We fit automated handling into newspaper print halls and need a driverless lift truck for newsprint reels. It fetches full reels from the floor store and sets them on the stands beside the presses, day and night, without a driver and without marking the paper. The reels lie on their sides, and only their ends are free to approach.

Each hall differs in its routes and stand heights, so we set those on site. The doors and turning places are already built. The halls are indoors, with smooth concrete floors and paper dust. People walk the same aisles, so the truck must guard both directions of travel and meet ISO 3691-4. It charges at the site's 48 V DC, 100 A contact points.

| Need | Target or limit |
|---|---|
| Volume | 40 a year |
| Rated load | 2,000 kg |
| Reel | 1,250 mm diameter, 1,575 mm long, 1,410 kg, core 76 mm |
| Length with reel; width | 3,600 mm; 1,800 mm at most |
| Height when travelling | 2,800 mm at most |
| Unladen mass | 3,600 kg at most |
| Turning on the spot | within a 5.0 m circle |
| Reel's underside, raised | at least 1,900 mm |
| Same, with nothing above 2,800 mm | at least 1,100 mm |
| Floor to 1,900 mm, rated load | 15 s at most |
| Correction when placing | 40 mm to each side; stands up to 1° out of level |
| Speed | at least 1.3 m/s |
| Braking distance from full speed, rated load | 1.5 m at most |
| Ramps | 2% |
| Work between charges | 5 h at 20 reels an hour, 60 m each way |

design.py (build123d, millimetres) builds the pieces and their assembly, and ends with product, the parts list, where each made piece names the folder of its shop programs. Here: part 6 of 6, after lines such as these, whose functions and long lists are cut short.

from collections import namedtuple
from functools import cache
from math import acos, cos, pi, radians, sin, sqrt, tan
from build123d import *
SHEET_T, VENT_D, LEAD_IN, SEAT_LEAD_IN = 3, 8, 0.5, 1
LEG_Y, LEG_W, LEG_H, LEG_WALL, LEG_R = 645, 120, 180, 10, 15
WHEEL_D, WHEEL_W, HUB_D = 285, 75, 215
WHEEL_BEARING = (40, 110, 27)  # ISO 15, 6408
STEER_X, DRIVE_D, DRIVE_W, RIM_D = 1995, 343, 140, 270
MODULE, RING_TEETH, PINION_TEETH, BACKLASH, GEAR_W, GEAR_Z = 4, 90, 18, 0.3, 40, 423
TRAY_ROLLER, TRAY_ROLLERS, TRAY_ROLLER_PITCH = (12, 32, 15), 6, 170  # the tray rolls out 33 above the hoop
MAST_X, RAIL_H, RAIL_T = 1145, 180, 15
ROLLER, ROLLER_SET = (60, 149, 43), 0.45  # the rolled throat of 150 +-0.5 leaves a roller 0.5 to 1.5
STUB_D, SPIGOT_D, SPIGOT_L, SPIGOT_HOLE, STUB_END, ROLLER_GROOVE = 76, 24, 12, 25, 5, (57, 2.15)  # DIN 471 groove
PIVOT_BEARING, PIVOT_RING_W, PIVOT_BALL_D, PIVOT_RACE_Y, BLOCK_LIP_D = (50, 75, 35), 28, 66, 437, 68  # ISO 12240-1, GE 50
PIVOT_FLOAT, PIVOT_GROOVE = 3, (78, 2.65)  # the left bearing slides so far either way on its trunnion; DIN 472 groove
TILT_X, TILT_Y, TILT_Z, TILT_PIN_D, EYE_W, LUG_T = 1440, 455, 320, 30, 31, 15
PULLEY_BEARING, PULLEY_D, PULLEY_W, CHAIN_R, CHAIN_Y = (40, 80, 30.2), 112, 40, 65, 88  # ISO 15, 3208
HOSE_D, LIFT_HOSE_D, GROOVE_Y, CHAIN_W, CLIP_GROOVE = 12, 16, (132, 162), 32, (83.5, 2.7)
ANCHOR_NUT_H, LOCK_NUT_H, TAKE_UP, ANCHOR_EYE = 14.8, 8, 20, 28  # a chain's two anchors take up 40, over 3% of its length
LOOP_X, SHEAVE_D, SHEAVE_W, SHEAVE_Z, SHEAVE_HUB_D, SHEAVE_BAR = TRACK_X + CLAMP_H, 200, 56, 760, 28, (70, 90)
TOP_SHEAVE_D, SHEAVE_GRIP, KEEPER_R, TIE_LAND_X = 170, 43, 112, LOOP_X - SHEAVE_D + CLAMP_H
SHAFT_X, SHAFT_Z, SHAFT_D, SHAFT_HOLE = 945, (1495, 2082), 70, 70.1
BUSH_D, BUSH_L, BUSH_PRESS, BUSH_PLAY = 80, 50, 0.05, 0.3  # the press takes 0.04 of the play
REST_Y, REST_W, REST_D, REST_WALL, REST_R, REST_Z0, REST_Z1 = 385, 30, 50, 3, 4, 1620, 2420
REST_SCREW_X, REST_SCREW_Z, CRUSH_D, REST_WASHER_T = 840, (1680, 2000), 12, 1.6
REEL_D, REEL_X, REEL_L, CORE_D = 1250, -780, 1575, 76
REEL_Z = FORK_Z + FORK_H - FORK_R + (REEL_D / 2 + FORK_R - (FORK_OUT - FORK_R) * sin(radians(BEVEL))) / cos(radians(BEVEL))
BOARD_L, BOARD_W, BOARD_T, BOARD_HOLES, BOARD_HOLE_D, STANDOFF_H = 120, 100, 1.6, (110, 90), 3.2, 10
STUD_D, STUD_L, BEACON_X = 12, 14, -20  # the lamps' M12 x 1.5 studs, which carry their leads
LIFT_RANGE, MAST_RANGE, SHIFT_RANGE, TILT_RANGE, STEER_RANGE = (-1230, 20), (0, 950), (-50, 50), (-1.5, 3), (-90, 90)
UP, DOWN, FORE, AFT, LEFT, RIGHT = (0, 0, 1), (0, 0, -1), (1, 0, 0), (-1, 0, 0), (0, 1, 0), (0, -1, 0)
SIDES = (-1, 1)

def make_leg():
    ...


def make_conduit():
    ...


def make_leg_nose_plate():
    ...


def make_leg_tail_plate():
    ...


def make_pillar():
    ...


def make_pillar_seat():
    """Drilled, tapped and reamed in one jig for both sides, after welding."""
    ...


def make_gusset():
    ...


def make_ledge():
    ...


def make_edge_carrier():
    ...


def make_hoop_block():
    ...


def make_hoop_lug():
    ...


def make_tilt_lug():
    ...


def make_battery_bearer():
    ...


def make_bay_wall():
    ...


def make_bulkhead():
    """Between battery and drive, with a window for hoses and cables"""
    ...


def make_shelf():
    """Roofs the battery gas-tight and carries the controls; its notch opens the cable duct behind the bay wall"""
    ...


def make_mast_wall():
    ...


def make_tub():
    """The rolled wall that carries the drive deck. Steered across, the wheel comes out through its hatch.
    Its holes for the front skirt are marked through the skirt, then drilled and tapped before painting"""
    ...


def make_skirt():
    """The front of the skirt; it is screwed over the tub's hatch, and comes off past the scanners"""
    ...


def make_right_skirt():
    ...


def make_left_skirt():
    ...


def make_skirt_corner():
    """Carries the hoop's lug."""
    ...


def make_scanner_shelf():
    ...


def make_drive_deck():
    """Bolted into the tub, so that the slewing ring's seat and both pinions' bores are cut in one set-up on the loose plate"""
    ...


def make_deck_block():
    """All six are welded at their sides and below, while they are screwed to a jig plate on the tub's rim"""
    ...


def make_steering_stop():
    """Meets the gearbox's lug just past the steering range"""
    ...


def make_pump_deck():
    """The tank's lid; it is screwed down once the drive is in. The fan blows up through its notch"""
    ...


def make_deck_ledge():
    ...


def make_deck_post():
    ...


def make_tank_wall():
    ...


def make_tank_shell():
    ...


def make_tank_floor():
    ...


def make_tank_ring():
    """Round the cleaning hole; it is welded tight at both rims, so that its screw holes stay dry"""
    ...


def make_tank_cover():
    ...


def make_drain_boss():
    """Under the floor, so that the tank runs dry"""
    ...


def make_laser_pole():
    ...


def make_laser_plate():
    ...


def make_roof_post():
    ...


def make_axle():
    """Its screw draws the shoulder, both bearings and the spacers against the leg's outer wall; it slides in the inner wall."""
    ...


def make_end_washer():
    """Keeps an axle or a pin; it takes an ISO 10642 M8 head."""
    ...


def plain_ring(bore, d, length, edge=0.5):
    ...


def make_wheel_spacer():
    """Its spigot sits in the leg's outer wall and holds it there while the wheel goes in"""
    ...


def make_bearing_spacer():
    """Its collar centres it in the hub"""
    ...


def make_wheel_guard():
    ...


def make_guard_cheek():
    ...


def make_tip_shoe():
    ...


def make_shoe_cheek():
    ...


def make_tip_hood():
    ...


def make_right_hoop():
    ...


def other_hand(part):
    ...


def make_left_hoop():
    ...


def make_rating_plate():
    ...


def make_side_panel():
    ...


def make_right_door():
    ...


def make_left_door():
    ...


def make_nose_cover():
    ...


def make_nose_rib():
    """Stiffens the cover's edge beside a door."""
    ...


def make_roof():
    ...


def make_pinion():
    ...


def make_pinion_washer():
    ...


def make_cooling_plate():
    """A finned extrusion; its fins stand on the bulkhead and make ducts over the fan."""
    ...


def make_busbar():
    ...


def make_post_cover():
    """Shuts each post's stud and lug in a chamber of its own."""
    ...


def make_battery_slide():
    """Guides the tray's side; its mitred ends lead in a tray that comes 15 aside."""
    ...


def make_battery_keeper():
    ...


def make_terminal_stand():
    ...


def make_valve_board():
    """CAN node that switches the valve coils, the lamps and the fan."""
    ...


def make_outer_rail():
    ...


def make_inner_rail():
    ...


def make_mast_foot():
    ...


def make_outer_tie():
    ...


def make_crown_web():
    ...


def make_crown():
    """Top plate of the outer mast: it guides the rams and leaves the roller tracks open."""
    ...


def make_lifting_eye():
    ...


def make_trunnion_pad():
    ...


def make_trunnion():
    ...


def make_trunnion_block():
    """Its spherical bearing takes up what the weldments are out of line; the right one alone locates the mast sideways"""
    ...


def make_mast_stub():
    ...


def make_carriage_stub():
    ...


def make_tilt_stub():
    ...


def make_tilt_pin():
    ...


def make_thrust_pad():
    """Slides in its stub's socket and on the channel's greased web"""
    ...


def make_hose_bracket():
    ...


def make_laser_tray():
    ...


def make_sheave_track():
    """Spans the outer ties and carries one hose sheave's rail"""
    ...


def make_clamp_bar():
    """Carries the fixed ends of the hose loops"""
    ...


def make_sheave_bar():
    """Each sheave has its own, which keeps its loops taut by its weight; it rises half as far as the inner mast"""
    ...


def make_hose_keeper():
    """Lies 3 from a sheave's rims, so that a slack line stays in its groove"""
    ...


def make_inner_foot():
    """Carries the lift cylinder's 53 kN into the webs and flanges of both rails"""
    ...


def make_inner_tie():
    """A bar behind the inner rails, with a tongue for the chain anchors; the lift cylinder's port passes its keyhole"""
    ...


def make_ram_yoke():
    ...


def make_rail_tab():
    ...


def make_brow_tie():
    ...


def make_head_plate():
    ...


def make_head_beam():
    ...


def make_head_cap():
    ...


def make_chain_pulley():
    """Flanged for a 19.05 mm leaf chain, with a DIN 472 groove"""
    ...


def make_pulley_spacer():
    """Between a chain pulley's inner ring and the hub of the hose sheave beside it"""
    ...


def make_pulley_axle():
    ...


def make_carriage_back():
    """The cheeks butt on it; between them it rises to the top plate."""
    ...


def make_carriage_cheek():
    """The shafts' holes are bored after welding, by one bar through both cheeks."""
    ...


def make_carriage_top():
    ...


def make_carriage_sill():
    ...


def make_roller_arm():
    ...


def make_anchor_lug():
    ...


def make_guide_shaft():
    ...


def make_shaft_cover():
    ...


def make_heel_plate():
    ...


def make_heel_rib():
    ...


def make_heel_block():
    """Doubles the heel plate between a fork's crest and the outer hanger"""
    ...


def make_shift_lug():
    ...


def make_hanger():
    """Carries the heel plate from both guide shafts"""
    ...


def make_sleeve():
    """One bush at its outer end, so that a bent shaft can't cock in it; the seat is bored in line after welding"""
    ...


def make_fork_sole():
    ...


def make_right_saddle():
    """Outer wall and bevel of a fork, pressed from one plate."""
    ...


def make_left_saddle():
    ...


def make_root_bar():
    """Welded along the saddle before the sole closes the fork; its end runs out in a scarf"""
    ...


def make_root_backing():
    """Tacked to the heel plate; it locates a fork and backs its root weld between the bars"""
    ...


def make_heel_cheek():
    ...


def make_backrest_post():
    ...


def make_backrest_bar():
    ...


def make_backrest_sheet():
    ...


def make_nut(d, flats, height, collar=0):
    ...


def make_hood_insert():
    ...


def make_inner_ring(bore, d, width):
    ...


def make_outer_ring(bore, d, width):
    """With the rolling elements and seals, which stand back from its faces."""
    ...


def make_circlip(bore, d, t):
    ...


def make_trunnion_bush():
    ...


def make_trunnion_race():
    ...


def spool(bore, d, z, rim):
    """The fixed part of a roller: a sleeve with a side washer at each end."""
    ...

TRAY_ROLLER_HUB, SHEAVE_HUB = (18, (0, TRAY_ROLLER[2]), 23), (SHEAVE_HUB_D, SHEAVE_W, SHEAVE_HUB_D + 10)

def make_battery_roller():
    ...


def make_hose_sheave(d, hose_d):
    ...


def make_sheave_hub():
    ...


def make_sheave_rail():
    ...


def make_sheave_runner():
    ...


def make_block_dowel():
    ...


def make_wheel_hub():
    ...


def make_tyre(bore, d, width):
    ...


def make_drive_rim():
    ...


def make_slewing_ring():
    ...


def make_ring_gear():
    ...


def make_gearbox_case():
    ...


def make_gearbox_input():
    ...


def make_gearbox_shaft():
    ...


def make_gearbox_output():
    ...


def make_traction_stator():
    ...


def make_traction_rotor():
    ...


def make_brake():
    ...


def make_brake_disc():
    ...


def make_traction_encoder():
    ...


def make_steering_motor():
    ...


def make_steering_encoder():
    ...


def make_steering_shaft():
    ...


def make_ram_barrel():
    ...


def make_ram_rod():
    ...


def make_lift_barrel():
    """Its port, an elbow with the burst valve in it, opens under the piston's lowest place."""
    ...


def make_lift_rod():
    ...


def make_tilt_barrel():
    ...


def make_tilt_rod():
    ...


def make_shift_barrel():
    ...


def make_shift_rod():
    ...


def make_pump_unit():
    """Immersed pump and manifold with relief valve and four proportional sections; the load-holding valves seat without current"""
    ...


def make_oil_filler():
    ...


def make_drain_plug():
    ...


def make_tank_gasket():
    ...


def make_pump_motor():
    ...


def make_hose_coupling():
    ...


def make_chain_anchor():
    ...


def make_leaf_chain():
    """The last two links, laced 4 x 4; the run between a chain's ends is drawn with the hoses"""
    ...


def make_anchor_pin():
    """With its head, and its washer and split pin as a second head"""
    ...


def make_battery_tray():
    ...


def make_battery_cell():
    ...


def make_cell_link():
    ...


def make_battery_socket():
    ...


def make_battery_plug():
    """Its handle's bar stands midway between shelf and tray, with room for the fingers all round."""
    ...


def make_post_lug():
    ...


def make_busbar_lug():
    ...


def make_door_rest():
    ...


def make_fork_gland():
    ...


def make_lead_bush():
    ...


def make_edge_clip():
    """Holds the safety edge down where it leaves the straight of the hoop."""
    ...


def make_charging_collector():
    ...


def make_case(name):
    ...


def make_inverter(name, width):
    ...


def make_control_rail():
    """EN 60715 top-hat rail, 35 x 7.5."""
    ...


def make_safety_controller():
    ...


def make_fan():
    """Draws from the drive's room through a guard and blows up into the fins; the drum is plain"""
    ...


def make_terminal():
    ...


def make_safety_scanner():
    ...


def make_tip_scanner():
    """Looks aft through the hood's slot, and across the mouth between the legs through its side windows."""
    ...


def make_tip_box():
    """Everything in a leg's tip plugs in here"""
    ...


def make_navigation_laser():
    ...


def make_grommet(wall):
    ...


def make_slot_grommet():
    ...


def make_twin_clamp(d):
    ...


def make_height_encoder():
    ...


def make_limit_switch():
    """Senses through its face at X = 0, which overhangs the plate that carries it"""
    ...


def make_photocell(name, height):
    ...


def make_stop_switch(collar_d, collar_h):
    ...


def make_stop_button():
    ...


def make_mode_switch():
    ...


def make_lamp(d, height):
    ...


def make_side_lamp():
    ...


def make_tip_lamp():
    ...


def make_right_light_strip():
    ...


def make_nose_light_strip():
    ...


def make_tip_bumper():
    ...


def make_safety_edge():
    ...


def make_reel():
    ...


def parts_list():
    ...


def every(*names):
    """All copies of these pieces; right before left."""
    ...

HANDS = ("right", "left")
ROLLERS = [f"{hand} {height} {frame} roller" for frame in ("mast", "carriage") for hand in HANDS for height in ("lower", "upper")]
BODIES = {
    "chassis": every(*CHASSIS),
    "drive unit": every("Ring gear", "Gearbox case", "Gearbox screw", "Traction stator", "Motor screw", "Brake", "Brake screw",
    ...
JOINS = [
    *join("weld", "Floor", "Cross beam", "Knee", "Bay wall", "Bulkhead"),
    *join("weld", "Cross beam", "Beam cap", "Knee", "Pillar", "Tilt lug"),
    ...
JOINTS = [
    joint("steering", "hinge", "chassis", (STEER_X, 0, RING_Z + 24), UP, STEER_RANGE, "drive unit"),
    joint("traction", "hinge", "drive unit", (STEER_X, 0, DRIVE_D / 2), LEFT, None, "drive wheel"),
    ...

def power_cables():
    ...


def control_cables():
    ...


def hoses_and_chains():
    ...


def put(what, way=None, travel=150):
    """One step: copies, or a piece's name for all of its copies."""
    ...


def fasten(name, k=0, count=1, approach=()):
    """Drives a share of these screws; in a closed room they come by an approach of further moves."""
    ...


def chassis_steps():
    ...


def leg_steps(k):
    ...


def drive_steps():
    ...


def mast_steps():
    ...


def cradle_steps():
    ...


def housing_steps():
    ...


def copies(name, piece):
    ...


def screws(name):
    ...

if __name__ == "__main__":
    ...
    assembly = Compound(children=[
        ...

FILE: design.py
        *copies("Pillar", make_pillar()),  # Pillar
        *copies("Pillar seat", make_pillar_seat()),  # Pillar seat
        *copies("Leg", make_leg()),  # Leg
        *copies("Conduit", make_conduit()),  # Conduit
        *copies("Battery bearer", make_battery_bearer()),  # Battery bearer
        *copies("Leg nose plate", make_leg_nose_plate()),  # Leg nose plate
        *copies("Leg tail plate", make_leg_tail_plate()),  # Leg tail plate
        *copies("Gusset", make_gusset()),  # Gusset
        *copies("Ledge", make_ledge()),  # Ledge
        *copies("Edge carrier", make_edge_carrier()),  # Edge carrier
        *copies("Edge clip", make_edge_clip()),  # Edge clip
        *copies("Hoop block", make_hoop_block()),  # Hoop block
        *copies("Hoop lug", make_hoop_lug()),  # Hoop lug
        *copies("Tilt lug", make_tilt_lug()),  # Tilt lug
        *copies("Bay wall", make_bay_wall()),  # Bay wall
        *copies("Bulkhead", make_bulkhead()),  # Bulkhead
        *copies("Shelf", make_shelf()),  # Shelf
        *copies("Mast wall", make_mast_wall()),  # Mast wall
        *copies("Tub", make_tub()),  # Tub
        *copies("Skirt", make_skirt()),  # Skirt
        *copies("Right skirt", make_right_skirt()),  # Right skirt
        *copies("Left skirt", make_left_skirt()),  # Left skirt
        *copies("Skirt corner", make_skirt_corner()),  # Skirt corner
        *copies("Scanner shelf", make_scanner_shelf()),  # Scanner shelf
        *copies("Drive deck", make_drive_deck()),  # Drive deck
        *copies("Deck block", make_deck_block()),  # Deck block
        *copies("Steering stop", make_steering_stop()),  # Steering stop
        *copies("Pump deck", make_pump_deck()),  # Pump deck
        *copies("Deck ledge", make_deck_ledge()),  # Deck ledge
        *copies("Deck post", make_deck_post()),  # Deck post
        *copies("Tank wall", make_tank_wall()),  # Tank wall
        *copies("Tank shell", make_tank_shell()),  # Tank shell
        *copies("Tank floor", make_tank_floor()),  # Tank floor
        *copies("Tank ring", make_tank_ring()),  # Tank ring
        *copies("Tank cover", make_tank_cover()),  # Tank cover
        *copies("Drain boss", make_drain_boss()),  # Drain boss
        *copies("Laser pole", make_laser_pole()),  # Laser pole
        *copies("Laser plate", make_laser_plate()),  # Laser plate
        *copies("Rating plate", make_rating_plate()),  # Rating plate
        *copies("Roof post", make_roof_post()),  # Roof post
        *copies("Wheel hub", make_wheel_hub()),  # Wheel hub
        *copies("Axle", make_axle()),  # Axle
        *copies("Wheel spacer", make_wheel_spacer()),  # Wheel spacer
        *copies("Bearing spacer", make_bearing_spacer()),  # Bearing spacer
        *copies("Wheel guard", make_wheel_guard()),  # Wheel guard
        *copies("Guard cheek", make_guard_cheek()),  # Guard cheek
        *copies("Tip shoe", make_tip_shoe()),  # Tip shoe
        *copies("Shoe cheek", make_shoe_cheek()),  # Shoe cheek
        *copies("Tip hood", make_tip_hood()),  # Tip hood
        *copies("Right hoop", make_right_hoop()),  # Right hoop
        *copies("Left hoop", make_left_hoop()),  # Left hoop
        *copies("Side panel", make_side_panel()),  # Side panel
        *copies("Right door", make_right_door()),  # Right door
        *copies("Left door", make_left_door()),  # Left door
        *copies("Nose cover", make_nose_cover()),  # Nose cover
        *copies("Nose rib", make_nose_rib()),  # Nose rib
        *copies("Roof", make_roof()),  # Roof
        *copies("Pinion", make_pinion()),  # Pinion
        *copies("Pinion washer", make_pinion_washer()),  # Pinion washer
        *copies("Cooling plate", make_cooling_plate()),  # Cooling plate
        *copies("Busbar", make_busbar()),  # Busbar
        *copies("Post cover", make_post_cover()),  # Post cover
        *copies("Battery slide", make_battery_slide()),  # Battery slide
        *copies("Battery keeper", make_battery_keeper()),  # Battery keeper
        *copies("Terminal stand", make_terminal_stand()),  # Terminal stand
        *copies("Valve board", make_valve_board()),  # Valve board
        *copies("Outer rail", make_outer_rail()),  # Outer rail
        *copies("Mast foot", make_mast_foot()),  # Mast foot
        *copies("Outer tie", make_outer_tie()),  # Outer tie
        *copies("Crown web", make_crown_web()),  # Crown web
        *copies("Crown", make_crown()),  # Crown
        *copies("Lifting eye", make_lifting_eye()),  # Lifting eye
        *copies("Trunnion pad", make_trunnion_pad()),  # Trunnion pad
        *copies("Trunnion", make_trunnion()),  # Trunnion
        *copies("Trunnion block", make_trunnion_block()),  # Trunnion block
        *copies("Tilt stub", make_tilt_stub()),  # Tilt stub
        *copies("Tilt pin", make_tilt_pin()),  # Tilt pin
        *copies("Hose bracket", make_hose_bracket()),  # Hose bracket
        *copies("Laser tray", make_laser_tray()),  # Laser tray
        *copies("Sheave track", make_sheave_track()),  # Sheave track
        *copies("Sheave bar", make_sheave_bar()),  # Sheave bar
        *copies("Clamp bar", make_clamp_bar()),  # Clamp bar
        *copies("Hose keeper", make_hose_keeper()),  # Hose keeper
        *copies("Inner rail", make_inner_rail()),  # Inner rail
        *copies("Inner foot", make_inner_foot()),  # Inner foot
        *copies("Inner tie", make_inner_tie()),  # Inner tie
        *copies("Ram yoke", make_ram_yoke()),  # Ram yoke
        *copies("Brow tie", make_brow_tie()),  # Brow tie
        *copies("Rail tab", make_rail_tab()),  # Rail tab
        *copies("Mast stub", make_mast_stub()),  # Mast stub
        *copies("Thrust pad", make_thrust_pad()),  # Thrust pad
        *copies("Head plate", make_head_plate()),  # Head plate
        *copies("Head beam", make_head_beam()),  # Head beam
        *copies("Head cap", make_head_cap()),  # Head cap
        *copies("Chain pulley", make_chain_pulley()),  # Chain pulley
        *copies("Pulley axle", make_pulley_axle()),  # Pulley axle
        *copies("Pulley spacer", make_pulley_spacer()),  # Pulley spacer
        *copies("Carriage back", make_carriage_back()),  # Carriage back
        *copies("Carriage cheek", make_carriage_cheek()),  # Carriage cheek
        *copies("Carriage top", make_carriage_top()),  # Carriage top
        *copies("Carriage sill", make_carriage_sill()),  # Carriage sill
        *copies("Roller arm", make_roller_arm()),  # Roller arm
        *copies("Carriage stub", make_carriage_stub()),  # Carriage stub
        *copies("Anchor lug", make_anchor_lug()),  # Anchor lug
        *copies("Guide shaft", make_guide_shaft()),  # Guide shaft
        *copies("Shaft cover", make_shaft_cover()),  # Shaft cover
        *copies("Heel plate", make_heel_plate()),  # Heel plate
        *copies("Heel rib", make_heel_rib()),  # Heel rib
        *copies("Heel block", make_heel_block()),  # Heel block
        *copies("Shift lug", make_shift_lug()),  # Shift lug
        *copies("Hanger", make_hanger()),  # Hanger
        *copies("Sleeve", make_sleeve()),  # Sleeve
        *copies("Fork sole", make_fork_sole()),  # Fork sole
        *copies("Right saddle", make_right_saddle()),  # Right saddle
        *copies("Left saddle", make_left_saddle()),  # Left saddle
        *copies("Root bar", make_root_bar()),  # Root bar
        *copies("Root backing", make_root_backing()),  # Root backing
        *copies("Heel cheek", make_heel_cheek()),  # Heel cheek
        *copies("Backrest post", make_backrest_post()),  # Backrest post
        *copies("Backrest bar", make_backrest_bar()),  # Backrest bar
        *copies("Backrest sheet", make_backrest_sheet()),  # Backrest sheet
        *copies("Axle washer", make_end_washer()),  # Axle washer
        *copies("Stub washer", make_end_washer()),  # Stub washer
        *copies("Pin washer", make_end_washer()),  # Pin washer
        *copies("Trunnion washer", make_end_washer()),  # Trunnion washer
        *copies("Circlip", make_circlip(72, CLIP_GROOVE[0] - 0.1, 2.5)),  # Circlip
        *copies("Roller circlip", make_circlip(ROLLER_GROOVE[0] + 0.1, 68, 2)),  # Roller circlip
        *copies("Trunnion circlip", make_circlip(67, PIVOT_GROOVE[0] - 0.1, 2.5)),  # Trunnion circlip
        *copies("Trunnion bush", make_trunnion_bush()),  # Trunnion bush
        *copies("Trunnion race", make_trunnion_race()),  # Trunnion race
        *copies("Trunnion shim", plain_ring(PIVOT_BEARING[0] + 0.2, 62, PIVOT_FLOAT, 0.1)),  # Trunnion shim
        *copies("Block dowel", make_block_dowel()),  # Block dowel
        *copies("Sheave rail", make_sheave_rail()),  # Sheave rail
        *copies("Sheave runner", make_sheave_runner()),  # Sheave runner
        *copies("Hose sheave", make_hose_sheave(SHEAVE_D, LIFT_HOSE_D)),  # Hose sheave
        *copies("Sheave hub", make_sheave_hub()),  # Sheave hub
        *copies("Crosshead sheave", make_hose_sheave(TOP_SHEAVE_D, HOSE_D)),  # Crosshead sheave
        *copies("Crosshead hub", make_sheave_hub()),  # Crosshead hub
        *copies("Battery roller", make_battery_roller()),  # Battery roller
        *copies("Battery roller hub", spool(TRAY_ROLLER[0], *TRAY_ROLLER_HUB)),  # Battery roller hub
        *copies("Drive rim", make_drive_rim()),  # Drive rim
        *copies("Slewing ring", make_slewing_ring()),  # Slewing ring
        *copies("Ring gear", make_ring_gear()),  # Ring gear
        *copies("Gearbox case", make_gearbox_case()),  # Gearbox case
        *copies("Gearbox input", make_gearbox_input()),  # Gearbox input
        *copies("Gearbox shaft", make_gearbox_shaft()),  # Gearbox shaft
        *copies("Gearbox output", make_gearbox_output()),  # Gearbox output
        *copies("Traction stator", make_traction_stator()),  # Traction stator
        *copies("Traction rotor", make_traction_rotor()),  # Traction rotor
        *copies("Brake", make_brake()),  # Brake
        *copies("Brake disc", make_brake_disc()),  # Brake disc
        *copies("Traction encoder", make_traction_encoder()),  # Traction encoder
        *copies("Steering motor", make_steering_motor()),  # Steering motor
        *copies("Steering encoder", make_steering_encoder()),  # Steering encoder
        *copies("Steering shaft", make_steering_shaft()),  # Steering shaft
        *copies("Ram barrel", make_ram_barrel()),  # Ram barrel
        *copies("Ram rod", make_ram_rod()),  # Ram rod
        *copies("Lift barrel", make_lift_barrel()),  # Lift barrel
        *copies("Lift rod", make_lift_rod()),  # Lift rod
        *copies("Tilt barrel", make_tilt_barrel()),  # Tilt barrel
        *copies("Tilt rod", make_tilt_rod()),  # Tilt rod
        *copies("Shift barrel", make_shift_barrel()),  # Shift barrel
        *copies("Shift rod", make_shift_rod()),  # Shift rod
        *copies("Pump unit", make_pump_unit()),  # Pump unit
        *copies("Oil filler", make_oil_filler()),  # Oil filler
        *copies("Drain plug", make_drain_plug()),  # Drain plug
        *copies("Tank gasket", make_tank_gasket()),  # Tank gasket
        *copies("Hood insert", make_hood_insert()),  # Hood insert
        *copies("Pump motor", make_pump_motor()),  # Pump motor
        *copies("Hose coupling", make_hose_coupling()),  # Hose coupling
        *copies("Chain anchor", make_chain_anchor()),  # Chain anchor
        *copies("Leaf chain", make_leaf_chain()),  # Leaf chain
        *copies("Anchor pin", make_anchor_pin()),  # Anchor pin
        *copies("Battery tray", make_battery_tray()),  # Battery tray
        *copies("Battery cell", make_battery_cell()),  # Battery cell
        *copies("Cell link", make_cell_link()),  # Cell link
        *copies("Charging collector", make_charging_collector()),  # Charging collector
        *copies("Control rail", make_control_rail()),  # Control rail
        *copies("Safety controller", make_safety_controller()),  # Safety controller
        *copies("Fan", make_fan()),  # Fan
        *copies("Terminal", make_terminal()),  # Terminal
        *copies("Safety scanner", make_safety_scanner()),  # Safety scanner
        *copies("Tip scanner", make_tip_scanner()),  # Tip scanner
        *copies("Tip box", make_tip_box()),  # Tip box
        *copies("Navigation laser", make_navigation_laser()),  # Navigation laser
        *copies("Height encoder", make_height_encoder()),  # Height encoder
        *copies("Limit switch", make_limit_switch()),  # Limit switch
        *copies("Stop button", make_stop_button()),  # Stop button
        *copies("Mode switch", make_mode_switch()),  # Mode switch
        *copies("Side lamp", make_side_lamp()),  # Side lamp
        *copies("Door rest", make_door_rest()),  # Door rest
        *copies("Tip lamp", make_tip_lamp()),  # Tip lamp
        *copies("Right light strip", make_right_light_strip()),  # Right light strip
        *copies("Nose light strip", make_nose_light_strip()),  # Nose light strip
        *copies("Fork gland", make_fork_gland()),  # Fork gland
        *copies("Lead bush", make_lead_bush()),  # Lead bush
        *copies("Tip bumper", make_tip_bumper()),  # Tip bumper
        *copies("Safety edge", make_safety_edge()),  # Safety edge
        *copies("Load tyre", make_tyre(HUB_D, WHEEL_D, WHEEL_W)),  # Load tyre
        *copies("Drive tyre", make_tyre(RIM_D, DRIVE_D, DRIVE_W)),  # Drive tyre
        *copies("Wheel bearing", make_outer_ring(*WHEEL_BEARING)),  # Wheel bearing
        *copies("Wheel race", make_inner_ring(*WHEEL_BEARING)),  # Wheel race
        *copies("Pulley bearing", make_outer_ring(*PULLEY_BEARING)),  # Pulley bearing
        *copies("Pulley race", make_inner_ring(*PULLEY_BEARING)),  # Pulley race
        *copies("Roller", make_outer_ring(*ROLLER)),  # Roller
        *copies("Roller race", make_inner_ring(*ROLLER)),  # Roller race
        *copies("Slide bush", plain_ring(SHAFT_D + BUSH_PLAY, BUSH_D + BUSH_PRESS, BUSH_L, 1)),  # Slide bush
        *copies("Encoder shaft", make_steering_shaft()),  # Encoder shaft
        *copies("Backrest nut", make_nut(8, 13, 6.8, 2.4)),  # Backrest nut
        *copies("Crush sleeve", plain_ring(8.4, CRUSH_D, REST_W, 0.2)),  # Crush sleeve
        *copies("Backrest washer", plain_ring(8.4, 16, REST_WASHER_T, 0.1)),  # Backrest washer
        *copies("Roof washer", plain_ring(6.6, 22, 2, 0.2)),  # Roof washer
        *copies("Grommet", make_grommet(SHEET_T)),  # Grommet
        *copies("Pillar grommet", make_grommet(LEG_WALL)),  # Pillar grommet
        *copies("Slot grommet", make_slot_grommet()),  # Slot grommet
        *copies("Twin clamp", make_twin_clamp(10)),  # Twin clamp
        *copies("Ram hose clamp", make_twin_clamp(14)),  # Ram hose clamp
        *copies("Shift hose clamp", make_twin_clamp(HOSE_D)),  # Shift hose clamp
        *copies("Lift hose clamp", make_twin_clamp(16)),  # Lift hose clamp
        *copies("Lead clamp", make_twin_clamp(10)),  # Lead clamp
        *copies("Lock nut", make_nut(16, 24, LOCK_NUT_H)),  # Lock nut
        *copies("Lamp nut", make_nut(STUD_D, 17, 4)),  # Lamp nut
        *copies("Anchor nut", make_nut(16, 24, ANCHOR_NUT_H)),  # Anchor nut
        *copies("Post nut", make_nut(12, 18, 10.8)),  # Post nut
        *copies("Busbar nut", make_nut(10, 16, 8.4)),  # Busbar nut
        *copies("Coupling nut", make_nut(18, 24, 8)),  # Coupling nut
        *copies("Panel nut", make_nut(22, 27, 6)),  # Panel nut
        *copies("Standoff", plain_ring(3.2, 6, STANDOFF_H, 0.2)),  # Standoff
        *copies("Inverter", make_inverter("Inverter", 165)),  # Inverter
        *copies("Steering inverter", make_inverter("Steering inverter", 125)),  # Steering inverter
        *copies("Fork photocell", make_photocell("Fork photocell", 45)),  # Fork photocell
        *copies("Load photocell", make_photocell("Load photocell", 25)),  # Load photocell
        *copies("Stop switch", make_stop_switch(30, 18)),  # Stop switch
        *copies("Roof stop switch", make_stop_switch(58, 4)),  # Roof stop switch
        *copies("Roof stop button", make_stop_button()),  # Roof stop button
        *copies("Lit tip lamp", make_tip_lamp()),  # Lit tip lamp
        *copies("Left light strip", other_hand(make_right_light_strip())),  # Left light strip
        *copies("Beacon", make_lamp(38, 46)),  # Beacon
        *copies("Load lamp", make_lamp(30, 24)),  # Load lamp
        *copies("Battery plug", make_battery_plug()),  # Battery plug
        *copies("Battery socket", make_battery_socket()),  # Battery socket
        *copies("Post lug", make_post_lug()),  # Post lug
        *copies("Busbar lug", make_busbar_lug()),  # Busbar lug
        *copies("Supply post", make_case("Supply post")),  # Supply post
        *copies("Fuse block", make_case("Fuse block")),  # Fuse block
        *copies("Steering fuse", make_case("Steering fuse")),  # Steering fuse
        *copies("Return post", make_case("Return post")),  # Return post
        *copies("Inclinometer", make_case("Inclinometer")),  # Inclinometer
        *copies("Main fuse", make_case("Main fuse")),  # Main fuse
        *copies("Contactor", make_case("Contactor")),  # Contactor
        *copies("Converter", make_case("Converter")),  # Converter
        *copies("Key relay", make_case("Key relay")),  # Key relay
        *copies("Precharge relay", make_case("Precharge relay")),  # Precharge relay
        *copies("Precharge resistor", make_case("Precharge resistor")),  # Precharge resistor
        *copies("Terminal strip", make_case("Terminal strip")),  # Terminal strip
        *copies("Vehicle computer", make_case("Vehicle computer")),  # Vehicle computer
        *copies("Junction box", make_case("Junction box")),  # Junction box
        *copies("Reel", make_reel()),  # Reel
        *screws("Axle screw"),  # Axle screw
        *screws("Guard screw"),  # Guard screw
        *screws("Shoe screw"),  # Shoe screw
        *screws("Hood screw"),  # Hood screw
        *screws("Tip scanner screw"),  # Tip scanner screw
        *screws("Tip side screw"),  # Tip side screw
        *screws("Tip box screw"),  # Tip box screw
        *screws("Bumper screw"),  # Bumper screw
        *screws("Hoop screw"),  # Hoop screw
        *screws("Scanner screw"),  # Scanner screw
        *screws("Carrier screw"),  # Carrier screw
        *screws("Clip screw"),  # Clip screw
        *screws("Skirt screw"),  # Skirt screw
        *screws("Deck screw"),  # Deck screw
        *screws("Drive deck screw"),  # Drive deck screw
        *screws("Deck post screw"),  # Deck post screw
        *screws("Tank screw"),  # Tank screw
        *screws("Filler screw"),  # Filler screw
        *screws("Panel screw"),  # Panel screw
        *screws("Door screw"),  # Door screw
        *screws("Nose screw"),  # Nose screw
        *screws("Roof screw"),  # Roof screw
        *screws("Ring screw"),  # Ring screw
        *screws("Gearbox screw"),  # Gearbox screw
        *screws("Wheel screw"),  # Wheel screw
        *screws("Motor screw"),  # Motor screw
        *screws("Brake screw"),  # Brake screw
        *screws("Encoder screw"),  # Encoder screw
        *screws("Steering screw"),  # Steering screw
        *screws("Pinion screw"),  # Pinion screw
        *screws("Pump screw"),  # Pump screw
        *screws("Flange screw"),  # Flange screw
        *screws("Fan screw"),  # Fan screw
        *screws("Cooler screw"),  # Cooler screw
        *screws("Inverter screw"),  # Inverter screw
        *screws("Busbar screw"),  # Busbar screw
        *screws("Lug screw"),  # Lug screw
        *screws("Post cover screw"),  # Post cover screw
        *screws("Stand screw"),  # Stand screw
        *screws("Terminal screw"),  # Terminal screw
        *screws("Bearer screw"),  # Bearer screw
        *screws("Battery roller screw"),  # Battery roller screw
        *screws("Keeper screw"),  # Keeper screw
        *screws("Plug screw"),  # Plug screw
        *screws("Clamp screw"),  # Clamp screw
        *screws("Shift clamp screw"),  # Shift clamp screw
        *screws("Lift clamp screw"),  # Lift clamp screw
        *screws("Lead clamp screw"),  # Lead clamp screw
        *screws("Track screw"),  # Track screw
        *screws("Clamp bar screw"),  # Clamp bar screw
        *screws("Sheave rail screw"),  # Sheave rail screw
        *screws("Runner screw"),  # Runner screw
        *screws("Sheave screw"),  # Sheave screw
        *screws("Hose keeper screw"),  # Hose keeper screw
        *screws("Trunnion screw"),  # Trunnion screw
        *screws("Sensor screw"),  # Sensor screw
        *screws("Collector screw"),  # Collector screw
        *screws("Case screw"),  # Case screw
        *screws("Board screw"),  # Board screw
        *screws("Rail screw"),  # Rail screw
        *screws("Block screw"),  # Block screw
        *screws("Stub screw"),  # Stub screw
        *screws("Pin screw"),  # Pin screw
        *screws("Pulley screw"),  # Pulley screw
        *screws("Pad screw"),  # Pad screw
        *screws("Pad lock screw"),  # Pad lock screw
        *screws("Ram foot screw"),  # Ram foot screw
        *screws("Ram head screw"),  # Ram head screw
        *screws("Lift foot screw"),  # Lift foot screw
        *screws("Head screw"),  # Head screw
        *screws("Tray screw"),  # Tray screw
        *screws("Laser screw"),  # Laser screw
        *screws("Junction screw"),  # Junction screw
        *screws("Height screw"),  # Height screw
        *screws("Limit screw"),  # Limit screw
        *screws("Cover screw"),  # Cover screw
        *screws("Shift foot screw"),  # Shift foot screw
        *screws("Shift rod screw"),  # Shift rod screw
        *screws("Backrest screw"),  # Backrest screw
        *screws("Fork cell screw"),  # Fork cell screw
        *screws("Load cell screw"),  # Load cell screw
    ])

    product = {
        "name": "Paper reel AGV",
        "yearly": 40,
        "pieces": parts_list(),
        "bodies": BODIES,
        "joins": JOINS,
        "joints": JOINTS,
        "loops": [{"between": [f"{hand} tilt rod", "outer mast"], "at": [MAST_X, s * TILT_Y, TILT_Z], "axis": LEFT} for s, hand in zip(SIDES, HANDS)],
        "stops": [{"joint": name, "at": end, "between": [f"{cylinder} rod-1", f"{cylinder} barrel-1"]}
                  for name, travel, cylinder in (("mast lift", MAST_RANGE, "Ram"), ("free lift", LIFT_RANGE, "Lift"),
                                                 ("side shift", SHIFT_RANGE, "Shift"))
                  for end in travel],

        "couples": [
            {"follows": "layshaft", "drive": "traction", "ratio": -20 / 3, "between": ["Gearbox shaft-1", "Gearbox output-1"], "unit": True},
            {"follows": "traction rotor", "drive": "layshaft", "ratio": -3, "between": ["Gearbox input-1", "Gearbox shaft-1"], "unit": True},
            {"follows": "encoder pinion", "drive": "steering", "ratio": -RING_TEETH / PINION_TEETH, "between": ["Pinion-1", "Ring gear-1"]},
            {"follows": "steering pinion", "drive": "steering", "ratio": -RING_TEETH / PINION_TEETH, "between": ["Pinion-2", "Ring gear-1"]},
            {"follows": "crosshead", "drive": "free lift", "ratio": 0.5, "cable": True},  # two leaf chains over idler pulleys
            *({"follows": f"{hand} hose tensioner", "drive": "mast lift", "ratio": 0.5, "cable": True} for hand in HANDS),  # they hang in the hoses
            *({"follows": name, "drive": "mast lift" if k < 4 else "free lift", "friction": True,
               "between": [f"Roller-{k + 1}", every("Outer rail", "Inner rail")[k // 2]]} for k, name in enumerate(ROLLERS)),
        ],
        # Cylinders are rated at 150 bar and peak at the relief valve's 180; the rated load takes 121.
        # The side shift's bushes drag 7 kN under it. Steering at rest takes up to 560 N m; the brake gives 800 N m at the wheel.
        # By the tilt cylinders' stroke sensors, the controller allows no downward tilt while the forks are within 60 mm of the floor.
        # By the side shift's, it centres the cradle before the forks come down between the legs.
        # The drive wheel's 450 degrees a second make 1.35 m/s, from which the brake stops the laden truck within 1.5 m down a 2% ramp.
        "drives": [
            {"joint": "traction", "by": ["Traction stator-1", "Traction rotor-1"], "rated": 430, "peak": 900, "speed": 450, "brake": True},
            {"joint": "steering", "by": ["Steering motor-1", "Steering shaft-1"], "rated": 570, "peak": 900, "speed": 55},
            {"joint": "tilt", "by": ["Tilt barrel-1", "Tilt rod-1"], "rated": 45000, "peak": 54000, "speed": 2, "brake": True},
            {"joint": "mast lift", "by": ["Ram barrel-1", "Ram rod-1"], "rated": 36000, "peak": 43000, "speed": 155, "brake": True},
            {"joint": "free lift", "by": ["Lift barrel-1", "Lift rod-1"], "rated": 31000, "peak": 37000, "speed": 180, "brake": True},
            {"joint": "side shift", "by": ["Shift barrel-1", "Shift rod-1"], "rated": 21000, "peak": 25000, "speed": 40, "brake": True},
        ],
        "tools": [{"on": "Heel plate-1", "at": [REEL_X + REEL_L / 2, 0, REEL_Z], "payload_kg": 2000}],
        "rolls": {"along": FORE, "wheels": [["traction", "Drive tyre-1"], ["right load wheel", "Load tyre-1"], ["left load wheel", "Load tyre-2"]]},
        # 48 V, 320 A rated and 450 A peak, in 95 mm2: battery, 640 A plug, supply post, 500 A main fuse, fuse block,
        #   two contactors in series, busbars, return post. Branches are fused where they start: charging shoes 125 A
        #   (behind a contactor of their own), key relay 20 A, key switch and pre-charge 5 A, steering inverter 50 A (behind both contactors).
        #   The terminal's key switch closes the key relay, which feeds the converter and the inverters' logic: key out, all is dead.
        #   Pre-charge relay and resistor bridge both contactors with 3.2 A at most; these close once the inverters report 45 V.
        #   Traction motor: middle inverter, three leads with a slack loop. Pump motor: right inverter, three leads.
        #   Steering motor and its encoder: steering inverter.
        # 24 V, 16 A: converter; it feeds the computer, the safety controller and the valve board's logic.
        #   Safety controller, inputs on two channels: four stop buttons, start buttons, tip bumpers, safety edges, both nose scanners,
        #   both tip scanners, the contactors' mirror contacts, the steering encoder, and the traction encoder, which the inverter reads too.
        #   By speed and steering angle it switches the scanners' fields. With the forks leading it allows 0.3 m/s while the tip
        #   scanners' fields, 400 mm long, are clear: the laden truck stops in 100. Where they are cut short at a stand it allows
        #   0.1 m/s, and the truck stops in 16 of the bumpers' 22 mm of give.
        #   Its outputs: three contactors, the pre-charge relay, each inverter's safe torque off, the brake, and the valve coils' rail.
        #   Each leg's tip: scanner, bumper, stop switch and lamp plug into the tip box; one 17-core cable leads to the terminal strip,
        #   and from there the lamp's pair to that side's lamp output of the valve board, the rest to the safety controller.
        # 24 V coil rail, 3 A: from plug J4 of the valve board through two relay contacts of the safety controller and back, in two
        #   separate leads. A stop takes it away, the load-holding valves seat, and lowering ends whatever computer and board do.
        #   Valve board: eight valve coils on that rail; fan, right lamps, left lamps and beacon; it makes its own 5 V, 0.1 A.
        #   Computer: CAN to inverters, safety controller, terminal and valve board; one multicore each to the navigation laser,
        #   the tilt cylinders' stroke sensors, the inclinometer and beacon, the height encoders and limit switches, and over
        #   the crosshead to the cradle's junction box, for the side shift's stroke sensor, the photocells and the load lamp.
        "cables": power_cables() + control_cables() + hoses_and_chains(),
        # Weldments are listed where they go in, though they are welded and painted beforehand
        "order": [*chassis_steps(), *leg_steps(0), *leg_steps(1), *fasten("Guard screw"), *drive_steps(), *mast_steps(), *cradle_steps(),
                  *housing_steps(), put("Reel", UP, 400)],
        "show": [
            {"move": {"free lift": -1000, "tilt": 2}, "seconds": 1.5},
            {"move": {"roll": 900}, "seconds": 1.2},
            {"move": {"steering": 60}, "seconds": 0.5},
            {"move": {"steering": 0}, "seconds": 0.5},
            {"move": {"roll": 0, "free lift": 0, "tilt": 0}, "seconds": 1.5},
            {"move": {"mast lift": 700, "side shift": 45}, "seconds": 1.2},
            {"move": {"mast lift": 0, "side shift": 0}, "seconds": 1},
        ],
        "carries": [{"on": ["Right saddle-1", "Left saddle-1"], "newtons": 19620}],
        "spec": {"grams": 3200000, "volts": 48},  # the unladen mass is an estimate, from a tally of the pieces
    }
